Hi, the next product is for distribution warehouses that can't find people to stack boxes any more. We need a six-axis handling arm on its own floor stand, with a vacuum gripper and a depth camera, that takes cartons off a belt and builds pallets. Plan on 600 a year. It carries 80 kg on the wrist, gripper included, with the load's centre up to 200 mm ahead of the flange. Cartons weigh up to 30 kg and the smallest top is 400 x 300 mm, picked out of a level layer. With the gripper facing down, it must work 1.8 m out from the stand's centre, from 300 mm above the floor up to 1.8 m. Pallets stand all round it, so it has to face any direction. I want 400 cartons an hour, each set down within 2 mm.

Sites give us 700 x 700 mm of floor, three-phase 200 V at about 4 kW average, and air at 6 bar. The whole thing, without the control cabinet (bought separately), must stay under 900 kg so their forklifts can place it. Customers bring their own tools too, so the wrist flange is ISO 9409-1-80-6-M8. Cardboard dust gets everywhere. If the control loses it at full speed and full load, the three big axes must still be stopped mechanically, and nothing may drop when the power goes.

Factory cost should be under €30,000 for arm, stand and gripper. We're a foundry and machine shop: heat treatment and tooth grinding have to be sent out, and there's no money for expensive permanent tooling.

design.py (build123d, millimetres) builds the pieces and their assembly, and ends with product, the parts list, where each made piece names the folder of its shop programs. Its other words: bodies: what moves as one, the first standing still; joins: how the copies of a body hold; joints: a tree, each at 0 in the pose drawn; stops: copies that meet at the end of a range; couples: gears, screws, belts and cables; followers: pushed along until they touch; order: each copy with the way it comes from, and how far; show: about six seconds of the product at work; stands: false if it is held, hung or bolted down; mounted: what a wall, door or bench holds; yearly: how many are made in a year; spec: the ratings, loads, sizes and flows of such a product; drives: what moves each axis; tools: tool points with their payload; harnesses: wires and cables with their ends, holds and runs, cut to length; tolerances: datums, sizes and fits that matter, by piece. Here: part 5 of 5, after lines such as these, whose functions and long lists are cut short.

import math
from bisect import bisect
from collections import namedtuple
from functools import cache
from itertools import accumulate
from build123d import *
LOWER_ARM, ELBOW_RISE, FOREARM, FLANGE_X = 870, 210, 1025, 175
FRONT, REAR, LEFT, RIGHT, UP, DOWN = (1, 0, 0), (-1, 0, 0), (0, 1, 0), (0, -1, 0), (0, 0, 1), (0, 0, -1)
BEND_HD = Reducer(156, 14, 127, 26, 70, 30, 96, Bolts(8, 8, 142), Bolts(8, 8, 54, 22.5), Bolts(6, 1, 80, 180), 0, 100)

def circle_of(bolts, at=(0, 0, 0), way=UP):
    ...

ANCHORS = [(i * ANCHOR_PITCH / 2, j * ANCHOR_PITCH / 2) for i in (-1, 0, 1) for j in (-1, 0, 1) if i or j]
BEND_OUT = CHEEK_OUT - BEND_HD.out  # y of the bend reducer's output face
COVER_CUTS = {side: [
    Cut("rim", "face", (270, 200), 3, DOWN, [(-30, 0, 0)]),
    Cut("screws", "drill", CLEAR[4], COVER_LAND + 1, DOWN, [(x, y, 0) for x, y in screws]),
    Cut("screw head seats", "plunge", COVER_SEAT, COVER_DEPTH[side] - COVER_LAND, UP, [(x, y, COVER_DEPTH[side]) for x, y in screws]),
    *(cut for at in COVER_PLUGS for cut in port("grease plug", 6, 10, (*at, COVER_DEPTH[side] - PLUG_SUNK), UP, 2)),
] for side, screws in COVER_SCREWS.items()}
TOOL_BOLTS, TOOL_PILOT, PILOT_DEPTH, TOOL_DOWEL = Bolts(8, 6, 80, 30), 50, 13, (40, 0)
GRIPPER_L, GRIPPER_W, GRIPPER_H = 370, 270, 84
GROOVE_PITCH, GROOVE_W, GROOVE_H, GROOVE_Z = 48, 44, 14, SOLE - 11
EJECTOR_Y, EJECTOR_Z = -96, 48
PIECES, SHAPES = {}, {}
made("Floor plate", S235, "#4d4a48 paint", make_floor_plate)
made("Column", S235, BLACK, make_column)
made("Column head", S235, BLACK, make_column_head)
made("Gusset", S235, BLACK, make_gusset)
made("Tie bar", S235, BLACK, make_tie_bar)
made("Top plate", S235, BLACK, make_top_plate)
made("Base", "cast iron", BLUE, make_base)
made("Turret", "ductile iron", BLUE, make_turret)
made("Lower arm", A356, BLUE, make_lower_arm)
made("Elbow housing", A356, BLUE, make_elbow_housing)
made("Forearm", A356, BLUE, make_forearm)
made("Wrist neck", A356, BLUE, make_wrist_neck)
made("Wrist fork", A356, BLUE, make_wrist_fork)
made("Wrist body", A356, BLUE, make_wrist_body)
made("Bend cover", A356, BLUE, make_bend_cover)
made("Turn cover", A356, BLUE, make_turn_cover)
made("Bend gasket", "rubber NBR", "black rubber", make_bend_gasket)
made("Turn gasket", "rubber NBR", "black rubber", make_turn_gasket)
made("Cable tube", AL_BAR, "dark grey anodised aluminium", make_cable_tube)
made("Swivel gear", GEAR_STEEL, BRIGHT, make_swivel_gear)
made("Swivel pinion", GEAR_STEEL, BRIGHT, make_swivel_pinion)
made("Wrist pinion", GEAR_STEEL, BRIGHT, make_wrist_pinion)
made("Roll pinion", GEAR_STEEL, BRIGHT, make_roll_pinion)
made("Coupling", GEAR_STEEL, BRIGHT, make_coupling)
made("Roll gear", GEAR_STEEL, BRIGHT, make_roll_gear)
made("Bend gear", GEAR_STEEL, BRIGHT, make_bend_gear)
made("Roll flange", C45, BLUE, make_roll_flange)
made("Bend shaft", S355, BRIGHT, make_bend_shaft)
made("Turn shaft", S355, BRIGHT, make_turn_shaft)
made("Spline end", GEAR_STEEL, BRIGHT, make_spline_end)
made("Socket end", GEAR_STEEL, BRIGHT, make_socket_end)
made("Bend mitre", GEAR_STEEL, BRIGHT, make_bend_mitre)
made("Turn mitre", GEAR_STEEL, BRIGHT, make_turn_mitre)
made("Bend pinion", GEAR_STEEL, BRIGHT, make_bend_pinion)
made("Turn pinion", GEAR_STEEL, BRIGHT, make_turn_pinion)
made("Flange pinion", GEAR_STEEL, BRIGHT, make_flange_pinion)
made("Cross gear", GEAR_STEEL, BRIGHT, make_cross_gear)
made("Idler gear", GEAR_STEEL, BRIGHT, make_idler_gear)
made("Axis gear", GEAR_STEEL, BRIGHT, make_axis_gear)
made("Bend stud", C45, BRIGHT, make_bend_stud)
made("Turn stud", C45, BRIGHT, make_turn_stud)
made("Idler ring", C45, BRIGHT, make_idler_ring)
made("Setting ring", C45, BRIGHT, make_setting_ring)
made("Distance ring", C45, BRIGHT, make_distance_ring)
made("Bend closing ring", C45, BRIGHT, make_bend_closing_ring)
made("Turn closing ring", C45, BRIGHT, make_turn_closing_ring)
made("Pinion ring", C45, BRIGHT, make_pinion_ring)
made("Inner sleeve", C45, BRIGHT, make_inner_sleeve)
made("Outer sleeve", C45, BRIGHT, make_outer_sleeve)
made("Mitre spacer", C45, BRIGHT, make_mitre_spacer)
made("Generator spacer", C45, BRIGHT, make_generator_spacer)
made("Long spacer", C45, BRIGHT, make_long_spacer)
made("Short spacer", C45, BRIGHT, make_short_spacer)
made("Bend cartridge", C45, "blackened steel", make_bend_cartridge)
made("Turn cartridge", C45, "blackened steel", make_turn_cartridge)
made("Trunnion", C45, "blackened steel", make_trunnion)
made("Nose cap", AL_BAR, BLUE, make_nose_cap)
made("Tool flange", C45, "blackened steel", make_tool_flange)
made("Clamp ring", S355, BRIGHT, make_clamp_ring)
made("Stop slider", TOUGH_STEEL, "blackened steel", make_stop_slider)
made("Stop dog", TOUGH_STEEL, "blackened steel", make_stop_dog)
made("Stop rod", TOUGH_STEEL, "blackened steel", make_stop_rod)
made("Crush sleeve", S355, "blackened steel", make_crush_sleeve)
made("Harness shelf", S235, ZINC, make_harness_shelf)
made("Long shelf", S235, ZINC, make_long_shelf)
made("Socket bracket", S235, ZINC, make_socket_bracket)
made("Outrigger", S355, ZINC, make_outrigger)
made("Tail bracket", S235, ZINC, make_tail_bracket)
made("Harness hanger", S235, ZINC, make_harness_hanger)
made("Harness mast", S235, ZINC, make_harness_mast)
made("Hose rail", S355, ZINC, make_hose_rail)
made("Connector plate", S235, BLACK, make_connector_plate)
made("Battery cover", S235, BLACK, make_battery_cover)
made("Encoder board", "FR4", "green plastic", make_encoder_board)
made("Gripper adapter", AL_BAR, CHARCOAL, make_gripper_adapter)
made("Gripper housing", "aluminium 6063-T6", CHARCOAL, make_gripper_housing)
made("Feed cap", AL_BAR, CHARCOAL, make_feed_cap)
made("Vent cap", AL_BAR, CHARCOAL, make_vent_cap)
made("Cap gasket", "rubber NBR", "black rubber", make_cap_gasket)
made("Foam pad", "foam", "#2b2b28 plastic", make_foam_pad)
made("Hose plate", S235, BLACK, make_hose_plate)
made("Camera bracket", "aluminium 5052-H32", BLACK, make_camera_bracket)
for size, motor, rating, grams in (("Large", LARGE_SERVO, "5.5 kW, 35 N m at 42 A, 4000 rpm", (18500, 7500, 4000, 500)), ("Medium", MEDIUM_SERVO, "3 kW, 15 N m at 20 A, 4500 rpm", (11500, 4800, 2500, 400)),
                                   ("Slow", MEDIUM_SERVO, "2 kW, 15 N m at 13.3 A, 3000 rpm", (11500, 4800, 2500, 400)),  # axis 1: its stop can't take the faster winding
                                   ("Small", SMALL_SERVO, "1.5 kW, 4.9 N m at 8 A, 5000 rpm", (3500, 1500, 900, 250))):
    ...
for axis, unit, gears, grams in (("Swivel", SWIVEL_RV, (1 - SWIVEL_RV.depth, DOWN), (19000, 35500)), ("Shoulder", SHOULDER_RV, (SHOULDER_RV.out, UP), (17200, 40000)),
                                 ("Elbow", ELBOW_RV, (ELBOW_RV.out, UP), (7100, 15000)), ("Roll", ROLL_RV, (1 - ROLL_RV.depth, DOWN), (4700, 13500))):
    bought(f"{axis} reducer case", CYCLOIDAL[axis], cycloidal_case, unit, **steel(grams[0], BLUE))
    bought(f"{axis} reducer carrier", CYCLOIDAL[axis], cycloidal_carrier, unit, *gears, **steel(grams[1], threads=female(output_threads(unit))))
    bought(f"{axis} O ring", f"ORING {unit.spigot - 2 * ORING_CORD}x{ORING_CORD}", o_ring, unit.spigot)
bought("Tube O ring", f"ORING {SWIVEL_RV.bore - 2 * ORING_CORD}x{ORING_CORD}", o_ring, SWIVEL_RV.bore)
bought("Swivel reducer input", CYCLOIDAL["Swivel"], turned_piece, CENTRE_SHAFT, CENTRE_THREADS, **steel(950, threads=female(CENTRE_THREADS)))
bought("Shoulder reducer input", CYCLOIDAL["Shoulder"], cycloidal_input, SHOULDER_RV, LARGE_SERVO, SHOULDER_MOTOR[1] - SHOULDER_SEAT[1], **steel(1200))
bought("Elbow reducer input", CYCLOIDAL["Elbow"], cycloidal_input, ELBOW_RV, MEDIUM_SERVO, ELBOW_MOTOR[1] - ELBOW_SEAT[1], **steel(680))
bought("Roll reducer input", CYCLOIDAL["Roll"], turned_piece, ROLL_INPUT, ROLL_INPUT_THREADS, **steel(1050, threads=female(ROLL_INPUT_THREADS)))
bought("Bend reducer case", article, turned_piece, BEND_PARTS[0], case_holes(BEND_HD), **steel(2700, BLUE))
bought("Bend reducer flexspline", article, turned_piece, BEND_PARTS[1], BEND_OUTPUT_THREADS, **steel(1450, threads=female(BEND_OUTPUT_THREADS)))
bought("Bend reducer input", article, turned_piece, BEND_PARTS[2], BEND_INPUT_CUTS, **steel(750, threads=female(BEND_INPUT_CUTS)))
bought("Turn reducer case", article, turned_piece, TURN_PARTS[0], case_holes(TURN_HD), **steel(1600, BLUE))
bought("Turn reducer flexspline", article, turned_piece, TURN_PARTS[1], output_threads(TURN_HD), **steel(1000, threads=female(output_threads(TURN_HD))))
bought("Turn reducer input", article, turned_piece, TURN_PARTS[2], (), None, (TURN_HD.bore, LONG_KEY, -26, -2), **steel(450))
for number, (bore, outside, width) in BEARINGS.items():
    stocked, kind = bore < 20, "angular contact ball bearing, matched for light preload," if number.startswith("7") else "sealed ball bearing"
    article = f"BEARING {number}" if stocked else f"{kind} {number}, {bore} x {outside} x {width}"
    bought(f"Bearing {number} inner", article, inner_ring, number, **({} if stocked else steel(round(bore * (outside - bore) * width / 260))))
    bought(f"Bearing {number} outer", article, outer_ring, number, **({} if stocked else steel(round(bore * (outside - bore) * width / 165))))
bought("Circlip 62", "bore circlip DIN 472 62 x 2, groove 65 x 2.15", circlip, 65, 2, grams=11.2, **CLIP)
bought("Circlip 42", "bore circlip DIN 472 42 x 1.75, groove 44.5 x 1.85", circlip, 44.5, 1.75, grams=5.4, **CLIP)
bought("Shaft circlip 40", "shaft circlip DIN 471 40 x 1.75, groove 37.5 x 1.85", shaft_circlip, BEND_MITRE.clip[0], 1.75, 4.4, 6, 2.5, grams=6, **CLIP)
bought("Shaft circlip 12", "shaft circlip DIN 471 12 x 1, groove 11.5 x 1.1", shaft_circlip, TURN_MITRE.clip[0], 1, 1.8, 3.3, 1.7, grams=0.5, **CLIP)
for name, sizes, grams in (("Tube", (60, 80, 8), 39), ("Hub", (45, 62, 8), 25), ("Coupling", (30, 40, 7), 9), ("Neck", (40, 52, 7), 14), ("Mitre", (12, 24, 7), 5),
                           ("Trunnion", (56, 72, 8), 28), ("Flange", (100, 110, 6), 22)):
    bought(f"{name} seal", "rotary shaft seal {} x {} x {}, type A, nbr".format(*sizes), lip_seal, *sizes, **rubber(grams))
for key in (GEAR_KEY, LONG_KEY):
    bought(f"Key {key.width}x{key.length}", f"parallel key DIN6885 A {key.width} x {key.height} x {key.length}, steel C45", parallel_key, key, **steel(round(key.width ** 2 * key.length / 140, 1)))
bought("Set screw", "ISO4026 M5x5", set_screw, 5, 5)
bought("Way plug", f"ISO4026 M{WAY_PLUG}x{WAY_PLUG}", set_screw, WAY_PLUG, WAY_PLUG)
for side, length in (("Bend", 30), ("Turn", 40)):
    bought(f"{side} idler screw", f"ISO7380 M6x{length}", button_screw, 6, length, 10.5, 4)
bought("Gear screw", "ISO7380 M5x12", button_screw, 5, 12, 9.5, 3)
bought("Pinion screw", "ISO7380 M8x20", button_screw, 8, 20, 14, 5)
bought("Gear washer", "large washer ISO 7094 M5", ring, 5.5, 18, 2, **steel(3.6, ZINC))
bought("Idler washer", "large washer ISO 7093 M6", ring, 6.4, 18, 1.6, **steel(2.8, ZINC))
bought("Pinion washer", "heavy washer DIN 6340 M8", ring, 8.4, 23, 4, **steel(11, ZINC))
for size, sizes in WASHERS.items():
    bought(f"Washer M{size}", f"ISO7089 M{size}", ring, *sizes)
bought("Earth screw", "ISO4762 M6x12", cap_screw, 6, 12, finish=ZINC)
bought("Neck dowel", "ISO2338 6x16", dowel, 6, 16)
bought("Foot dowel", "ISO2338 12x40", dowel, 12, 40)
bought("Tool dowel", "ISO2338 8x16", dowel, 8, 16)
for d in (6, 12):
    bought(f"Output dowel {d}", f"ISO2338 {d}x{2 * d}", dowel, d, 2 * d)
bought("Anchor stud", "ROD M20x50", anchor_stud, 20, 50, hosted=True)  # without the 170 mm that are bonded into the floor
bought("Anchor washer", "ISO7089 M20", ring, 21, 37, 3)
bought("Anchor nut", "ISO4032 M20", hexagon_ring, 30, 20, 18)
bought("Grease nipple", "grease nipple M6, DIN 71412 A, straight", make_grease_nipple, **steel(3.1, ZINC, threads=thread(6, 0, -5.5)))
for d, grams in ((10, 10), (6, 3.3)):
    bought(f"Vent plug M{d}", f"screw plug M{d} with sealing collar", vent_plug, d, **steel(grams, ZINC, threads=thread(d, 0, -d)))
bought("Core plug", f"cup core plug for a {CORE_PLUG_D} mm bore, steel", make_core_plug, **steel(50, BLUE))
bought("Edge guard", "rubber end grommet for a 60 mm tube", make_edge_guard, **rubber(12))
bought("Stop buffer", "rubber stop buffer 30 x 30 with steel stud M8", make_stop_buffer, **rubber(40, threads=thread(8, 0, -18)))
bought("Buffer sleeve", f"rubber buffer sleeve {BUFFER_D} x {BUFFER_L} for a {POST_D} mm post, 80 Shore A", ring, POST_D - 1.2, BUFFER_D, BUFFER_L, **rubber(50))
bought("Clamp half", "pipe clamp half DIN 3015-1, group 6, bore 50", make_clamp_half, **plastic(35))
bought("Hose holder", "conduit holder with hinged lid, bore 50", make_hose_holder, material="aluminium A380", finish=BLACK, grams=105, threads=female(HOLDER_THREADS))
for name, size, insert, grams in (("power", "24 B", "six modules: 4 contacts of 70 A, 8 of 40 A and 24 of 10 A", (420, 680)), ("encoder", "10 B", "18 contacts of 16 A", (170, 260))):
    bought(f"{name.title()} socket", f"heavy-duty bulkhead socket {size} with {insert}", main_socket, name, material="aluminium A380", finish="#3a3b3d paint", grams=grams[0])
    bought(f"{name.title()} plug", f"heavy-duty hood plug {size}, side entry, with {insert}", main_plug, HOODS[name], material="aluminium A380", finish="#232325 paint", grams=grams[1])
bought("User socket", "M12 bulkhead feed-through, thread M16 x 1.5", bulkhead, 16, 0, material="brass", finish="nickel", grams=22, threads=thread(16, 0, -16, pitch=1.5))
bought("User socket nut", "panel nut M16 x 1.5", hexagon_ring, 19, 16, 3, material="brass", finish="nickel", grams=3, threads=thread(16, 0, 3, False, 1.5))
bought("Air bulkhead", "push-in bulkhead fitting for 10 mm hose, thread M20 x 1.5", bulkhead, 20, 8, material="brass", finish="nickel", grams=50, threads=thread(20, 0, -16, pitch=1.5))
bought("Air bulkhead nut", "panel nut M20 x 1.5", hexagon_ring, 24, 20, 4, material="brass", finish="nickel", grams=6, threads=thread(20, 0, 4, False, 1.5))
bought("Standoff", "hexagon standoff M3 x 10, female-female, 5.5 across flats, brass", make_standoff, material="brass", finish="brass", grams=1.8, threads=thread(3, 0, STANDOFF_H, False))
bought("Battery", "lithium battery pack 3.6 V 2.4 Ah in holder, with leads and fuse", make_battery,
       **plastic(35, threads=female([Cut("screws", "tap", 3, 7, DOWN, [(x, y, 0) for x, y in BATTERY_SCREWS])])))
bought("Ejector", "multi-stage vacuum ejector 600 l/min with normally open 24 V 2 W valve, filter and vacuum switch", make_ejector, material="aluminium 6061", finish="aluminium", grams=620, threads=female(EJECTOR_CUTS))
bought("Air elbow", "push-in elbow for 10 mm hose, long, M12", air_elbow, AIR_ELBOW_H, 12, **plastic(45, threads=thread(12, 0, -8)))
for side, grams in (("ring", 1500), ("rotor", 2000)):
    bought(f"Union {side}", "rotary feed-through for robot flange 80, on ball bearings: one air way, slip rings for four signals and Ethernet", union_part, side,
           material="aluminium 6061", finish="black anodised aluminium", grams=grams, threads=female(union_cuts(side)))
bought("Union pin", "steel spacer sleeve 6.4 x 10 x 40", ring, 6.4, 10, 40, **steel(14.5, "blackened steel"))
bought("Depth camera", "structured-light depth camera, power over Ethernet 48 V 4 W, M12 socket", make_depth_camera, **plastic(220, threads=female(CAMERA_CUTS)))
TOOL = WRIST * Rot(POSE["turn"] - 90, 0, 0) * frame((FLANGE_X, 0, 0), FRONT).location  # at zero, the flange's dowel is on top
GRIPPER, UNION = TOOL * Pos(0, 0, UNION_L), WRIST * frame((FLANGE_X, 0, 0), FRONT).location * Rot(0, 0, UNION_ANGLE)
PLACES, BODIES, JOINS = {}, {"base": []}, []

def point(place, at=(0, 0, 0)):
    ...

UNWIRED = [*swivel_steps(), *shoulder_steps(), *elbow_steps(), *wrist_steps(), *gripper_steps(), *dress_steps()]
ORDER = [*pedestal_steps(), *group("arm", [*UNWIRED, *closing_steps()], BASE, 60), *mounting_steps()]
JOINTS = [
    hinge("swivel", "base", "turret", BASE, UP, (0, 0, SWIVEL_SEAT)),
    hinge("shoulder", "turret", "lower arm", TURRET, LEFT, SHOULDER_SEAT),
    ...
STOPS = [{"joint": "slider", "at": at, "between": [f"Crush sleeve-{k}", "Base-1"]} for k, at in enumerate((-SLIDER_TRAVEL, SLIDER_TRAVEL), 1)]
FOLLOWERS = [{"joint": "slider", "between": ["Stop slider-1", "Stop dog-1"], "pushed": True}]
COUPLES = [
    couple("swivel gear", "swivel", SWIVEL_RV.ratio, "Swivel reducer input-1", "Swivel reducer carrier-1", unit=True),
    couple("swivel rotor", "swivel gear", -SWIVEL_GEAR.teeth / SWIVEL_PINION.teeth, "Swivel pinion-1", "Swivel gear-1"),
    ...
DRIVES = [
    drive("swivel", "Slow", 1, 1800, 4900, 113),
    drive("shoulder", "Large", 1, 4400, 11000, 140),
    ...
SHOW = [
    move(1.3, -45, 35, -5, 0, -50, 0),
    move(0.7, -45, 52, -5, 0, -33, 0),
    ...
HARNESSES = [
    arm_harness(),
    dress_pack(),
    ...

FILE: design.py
def close_holes(zone, *holes):
    """H7 bores (diameter, a point on the axis), each within a zone of that diameter."""
    return [{"at": [round(v, 2) for v in at], "d": d, "size": "H7", "position": zone} for d, at in holes]


# Where the dowel is pressed into the link, or ISO 9409-1 asks for a round hole, hole and pilot are held close in place of a slot.
TOLERANCES = {
    "Wrist body": {"datums": [[BEND_HD.dowel.pcd / 2, BEND_OUT, 0], [BEND_HD.out_d / 2, BEND_OUT + 1, 0]],
                   "features": close_holes(0.02, (BEND_HD.out_d, (0, BEND_OUT + 1, 0)), (BEND_HD.dowel.size, *circle_of(BEND_HD.dowel, (0, BEND_OUT - 3, 0), LEFT)))},
    "Tool flange": {"datums": [[0, TOOL_PILOT / 2 + 5, FLANGE_X], [0, TOOL_PILOT / 2, FLANGE_X - 3]],
                    "features": close_holes(0.03, (TOOL_PILOT, (0, 0, FLANGE_X - 3)), (8, (*TOOL_DOWEL, FLANGE_X - 3)))},
}


def copies(name):
    shape = SHAPES[name]()
    return [place * shape for copy, place in PLACES.items() if copy.rpartition("-")[0] == name]


if __name__ == "__main__":
    assembly = Compound(children=[
        *copies("Floor plate"),  # Floor plate
        *copies("Column"),  # Column
        *copies("Column head"),  # Column head
        *copies("Gusset"),  # Gusset
        *copies("Tie bar"),  # Tie bar
        *copies("Top plate"),  # Top plate
        *copies("Base"),  # Base
        *copies("Turret"),  # Turret
        *copies("Lower arm"),  # Lower arm
        *copies("Elbow housing"),  # Elbow housing
        *copies("Forearm"),  # Forearm
        *copies("Wrist neck"),  # Wrist neck
        *copies("Wrist fork"),  # Wrist fork
        *copies("Wrist body"),  # Wrist body
        *copies("Bend cover"),  # Bend cover
        *copies("Turn cover"),  # Turn cover
        *copies("Bend gasket"),  # Bend gasket
        *copies("Turn gasket"),  # Turn gasket
        *copies("Cable tube"),  # Cable tube
        *copies("Swivel gear"),  # Swivel gear
        *copies("Swivel pinion"),  # Swivel pinion
        *copies("Wrist pinion"),  # Wrist pinion
        *copies("Roll pinion"),  # Roll pinion
        *copies("Coupling"),  # Coupling
        *copies("Roll gear"),  # Roll gear
        *copies("Bend gear"),  # Bend gear
        *copies("Roll flange"),  # Roll flange
        *copies("Bend shaft"),  # Bend shaft
        *copies("Turn shaft"),  # Turn shaft
        *copies("Spline end"),  # Spline end
        *copies("Socket end"),  # Socket end
        *copies("Bend mitre"),  # Bend mitre
        *copies("Turn mitre"),  # Turn mitre
        *copies("Bend pinion"),  # Bend pinion
        *copies("Turn pinion"),  # Turn pinion
        *copies("Flange pinion"),  # Flange pinion
        *copies("Cross gear"),  # Cross gear
        *copies("Idler gear"),  # Idler gear
        *copies("Axis gear"),  # Axis gear
        *copies("Bend stud"),  # Bend stud
        *copies("Turn stud"),  # Turn stud
        *copies("Idler ring"),  # Idler ring
        *copies("Setting ring"),  # Setting ring
        *copies("Distance ring"),  # Distance ring
        *copies("Bend closing ring"),  # Bend closing ring
        *copies("Turn closing ring"),  # Turn closing ring
        *copies("Pinion ring"),  # Pinion ring
        *copies("Inner sleeve"),  # Inner sleeve
        *copies("Outer sleeve"),  # Outer sleeve
        *copies("Mitre spacer"),  # Mitre spacer
        *copies("Generator spacer"),  # Generator spacer
        *copies("Long spacer"),  # Long spacer
        *copies("Short spacer"),  # Short spacer
        *copies("Bend cartridge"),  # Bend cartridge
        *copies("Turn cartridge"),  # Turn cartridge
        *copies("Trunnion"),  # Trunnion
        *copies("Nose cap"),  # Nose cap
        *copies("Tool flange"),  # Tool flange
        *copies("Clamp ring"),  # Clamp ring
        *copies("Stop slider"),  # Stop slider
        *copies("Stop dog"),  # Stop dog
        *copies("Stop rod"),  # Stop rod
        *copies("Crush sleeve"),  # Crush sleeve
        *copies("Harness shelf"),  # Harness shelf
        *copies("Long shelf"),  # Long shelf
        *copies("Socket bracket"),  # Socket bracket
        *copies("Outrigger"),  # Outrigger
        *copies("Tail bracket"),  # Tail bracket
        *copies("Harness hanger"),  # Harness hanger
        *copies("Harness mast"),  # Harness mast
        *copies("Hose rail"),  # Hose rail
        *copies("Connector plate"),  # Connector plate
        *copies("Battery cover"),  # Battery cover
        *copies("Encoder board"),  # Encoder board
        *copies("Gripper adapter"),  # Gripper adapter
        *copies("Gripper housing"),  # Gripper housing
        *copies("Feed cap"),  # Feed cap
        *copies("Vent cap"),  # Vent cap
        *copies("Cap gasket"),  # Cap gasket
        *copies("Foam pad"),  # Foam pad
        *copies("Hose plate"),  # Hose plate
        *copies("Camera bracket"),  # Camera bracket
        *copies("Large motor stator"),  # Large motor stator
        *copies("Large motor rotor"),  # Large motor rotor
        *copies("Large motor brake"),  # Large motor brake
        *copies("Large motor encoder"),  # Large motor encoder
        *copies("Medium motor stator"),  # Medium motor stator
        *copies("Medium motor rotor"),  # Medium motor rotor
        *copies("Medium motor brake"),  # Medium motor brake
        *copies("Medium motor encoder"),  # Medium motor encoder
        *copies("Slow motor stator"),  # Slow motor stator
        *copies("Slow motor rotor"),  # Slow motor rotor
        *copies("Slow motor brake"),  # Slow motor brake
        *copies("Slow motor encoder"),  # Slow motor encoder
        *copies("Small motor stator"),  # Small motor stator
        *copies("Small motor rotor"),  # Small motor rotor
        *copies("Small motor brake"),  # Small motor brake
        *copies("Small motor encoder"),  # Small motor encoder
        *copies("Swivel reducer case"),  # Swivel reducer case
        *copies("Swivel reducer carrier"),  # Swivel reducer carrier
        *copies("Swivel O ring"),  # Swivel O ring
        *copies("Shoulder reducer case"),  # Shoulder reducer case
        *copies("Shoulder reducer carrier"),  # Shoulder reducer carrier
        *copies("Shoulder O ring"),  # Shoulder O ring
        *copies("Elbow reducer case"),  # Elbow reducer case
        *copies("Elbow reducer carrier"),  # Elbow reducer carrier
        *copies("Elbow O ring"),  # Elbow O ring
        *copies("Roll reducer case"),  # Roll reducer case
        *copies("Roll reducer carrier"),  # Roll reducer carrier
        *copies("Roll O ring"),  # Roll O ring
        *copies("Tube O ring"),  # Tube O ring
        *copies("Swivel reducer input"),  # Swivel reducer input
        *copies("Shoulder reducer input"),  # Shoulder reducer input
        *copies("Elbow reducer input"),  # Elbow reducer input
        *copies("Roll reducer input"),  # Roll reducer input
        *copies("Bend reducer case"),  # Bend reducer case
        *copies("Bend reducer flexspline"),  # Bend reducer flexspline
        *copies("Bend reducer input"),  # Bend reducer input
        *copies("Turn reducer case"),  # Turn reducer case
        *copies("Turn reducer flexspline"),  # Turn reducer flexspline
        *copies("Turn reducer input"),  # Turn reducer input
        *copies("Bearing 6801 inner"),  # Bearing 6801 inner
        *copies("Bearing 6801 outer"),  # Bearing 6801 outer
        *copies("Bearing 6901 inner"),  # Bearing 6901 inner
        *copies("Bearing 6901 outer"),  # Bearing 6901 outer
        *copies("Bearing 6001 inner"),  # Bearing 6001 inner
        *copies("Bearing 6001 outer"),  # Bearing 6001 outer
        *copies("Bearing 6902 inner"),  # Bearing 6902 inner
        *copies("Bearing 6902 outer"),  # Bearing 6902 outer
        *copies("Bearing 7004 inner"),  # Bearing 7004 inner
        *copies("Bearing 7004 outer"),  # Bearing 7004 outer
        *copies("Bearing 6808 inner"),  # Bearing 6808 inner
        *copies("Bearing 6808 outer"),  # Bearing 6808 outer
        *copies("Bearing 6908 inner"),  # Bearing 6908 inner
        *copies("Bearing 6908 outer"),  # Bearing 6908 outer
        *copies("Bearing 6809 inner"),  # Bearing 6809 inner
        *copies("Bearing 6809 outer"),  # Bearing 6809 outer
        *copies("Bearing 6810 inner"),  # Bearing 6810 inner
        *copies("Bearing 6810 outer"),  # Bearing 6810 outer
        *copies("Bearing 6910 inner"),  # Bearing 6910 inner
        *copies("Bearing 6910 outer"),  # Bearing 6910 outer
        *copies("Bearing 6820 inner"),  # Bearing 6820 inner
        *copies("Bearing 6820 outer"),  # Bearing 6820 outer
        *copies("Circlip 62"),  # Circlip 62
        *copies("Circlip 42"),  # Circlip 42
        *copies("Shaft circlip 40"),  # Shaft circlip 40
        *copies("Shaft circlip 12"),  # Shaft circlip 12
        *copies("Tube seal"),  # Tube seal
        *copies("Hub seal"),  # Hub seal

        *copies("Coupling seal"),  # Coupling seal
        *copies("Neck seal"),  # Neck seal
        *copies("Mitre seal"),  # Mitre seal
        *copies("Trunnion seal"),  # Trunnion seal
        *copies("Flange seal"),  # Flange seal
        *copies("Key 4x16"),  # Key 4x16
        *copies("Key 5x16"),  # Key 5x16
        *copies("Set screw"),  # Set screw
        *copies("Way plug"),  # Way plug
        *copies("Bend idler screw"),  # Bend idler screw
        *copies("Turn idler screw"),  # Turn idler screw
        *copies("Gear screw"),  # Gear screw
        *copies("Pinion screw"),  # Pinion screw
        *copies("Gear washer"),  # Gear washer
        *copies("Idler washer"),  # Idler washer
        *copies("Pinion washer"),  # Pinion washer
        *copies("Washer M6"),  # Washer M6
        *copies("Washer M8"),  # Washer M8
        *copies("Washer M12"),  # Washer M12
        *copies("Washer M16"),  # Washer M16
        *copies("Earth screw"),  # Earth screw
        *copies("Neck dowel"),  # Neck dowel
        *copies("Foot dowel"),  # Foot dowel
        *copies("Tool dowel"),  # Tool dowel
        *copies("Output dowel 6"),  # Output dowel 6
        *copies("Output dowel 12"),  # Output dowel 12
        *copies("Anchor stud"),  # Anchor stud
        *copies("Anchor washer"),  # Anchor washer
        *copies("Anchor nut"),  # Anchor nut
        *copies("Grease nipple"),  # Grease nipple
        *copies("Vent plug M10"),  # Vent plug M10
        *copies("Vent plug M6"),  # Vent plug M6
        *copies("Core plug"),  # Core plug
        *copies("Edge guard"),  # Edge guard
        *copies("Stop buffer"),  # Stop buffer
        *copies("Buffer sleeve"),  # Buffer sleeve
        *copies("Clamp half"),  # Clamp half
        *copies("Hose holder"),  # Hose holder
        *copies("Power socket"),  # Power socket
        *copies("Power plug"),  # Power plug
        *copies("Encoder socket"),  # Encoder socket
        *copies("Encoder plug"),  # Encoder plug
        *copies("User socket"),  # User socket
        *copies("User socket nut"),  # User socket nut
        *copies("Air bulkhead"),  # Air bulkhead
        *copies("Air bulkhead nut"),  # Air bulkhead nut
        *copies("Standoff"),  # Standoff
        *copies("Battery"),  # Battery
        *copies("Ejector"),  # Ejector
        *copies("Air elbow"),  # Air elbow
        *copies("Union ring"),  # Union ring
        *copies("Union rotor"),  # Union rotor
        *copies("Union pin"),  # Union pin
        *copies("Depth camera"),  # Depth camera
        *copies("Screw M6x16"),  # Screw M6x16
        *copies("Screw M12x45"),  # Screw M12x45
        *copies("Screw M16x55"),  # Screw M16x55
        *copies("Screw M6x20"),  # Screw M6x20
        *copies("Screw M8x55"),  # Screw M8x55
        *copies("Screw M10x30"),  # Screw M10x30
        *copies("Screw M12x50"),  # Screw M12x50
        *copies("Screw M12x35"),  # Screw M12x35
        *copies("Screw M8x110"),  # Screw M8x110
        *copies("Screw M16x50"),  # Screw M16x50
        *copies("Screw M5x16"),  # Screw M5x16
        *copies("Screw M8x35"),  # Screw M8x35
        *copies("Screw M10x35"),  # Screw M10x35
        *copies("Screw M12x30"),  # Screw M12x30
        *copies("Screw M10x45"),  # Screw M10x45
        *copies("Screw M8x80"),  # Screw M8x80
        *copies("Screw M8x25"),  # Screw M8x25
        *copies("Screw M8x30"),  # Screw M8x30
        *copies("Screw M6x25"),  # Screw M6x25
        *copies("Screw M6x65"),  # Screw M6x65
        *copies("Screw M8x16"),  # Screw M8x16
        *copies("Screw M4x16"),  # Screw M4x16
        *copies("Screw M8x100"),  # Screw M8x100
        *copies("Screw M5x25"),  # Screw M5x25
        *copies("Screw M4x10"),  # Screw M4x10
        *copies("Screw M4x12"),  # Screw M4x12
        *copies("Screw M6x12"),  # Screw M6x12
        *copies("Screw M8x20"),  # Screw M8x20
        *copies("Screw M4x8"),  # Screw M4x8
        *copies("Screw M5x12"),  # Screw M5x12
        *copies("Screw M3x8"),  # Screw M3x8
        *copies("Screw M3x10"),  # Screw M3x10
        *copies("Screw M3x6"),  # Screw M3x6
        *copies("Screw M16x60"),  # Screw M16x60
    ])

product = {
    "name": "Six-axis carton-handling arm on a pedestal",
    "yearly": 600,
    "pieces": PIECES,
    "bodies": BODIES,
    "joins": JOINS,
    "joints": JOINTS,
    "stops": STOPS,
    "couples": COUPLES,
    "followers": FOLLOWERS,
    "drives": DRIVES,
    "tools": [{"on": "Tool flange-1", "at": point(TOOL), "payload_kg": 80}],
    "harnesses": HARNESSES,
    "order": ORDER,
    "tolerances": TOLERANCES,
    "show": SHOW,
    "stands": False,
    "mounted": ["Floor plate-1", *(f"Anchor stud-{k + 1}" for k in range(len(ANCHORS)))],
    "spec": {
        "grams": 780000,  # the arm's 580 kg, and an estimated 185 kg of pedestal and 15 kg of gripper
        "volts": 200,
        "watts": 4000,
        "flows": [{"of": "air", "bar": 0.6, "in": point(GRIPPER, (0, 0, GROOVE_Z)), "out": point(GRIPPER, (GRIPPER_L / 2 - 3, 0, EJECTOR_Z)), "bore": 6}],
    },
}
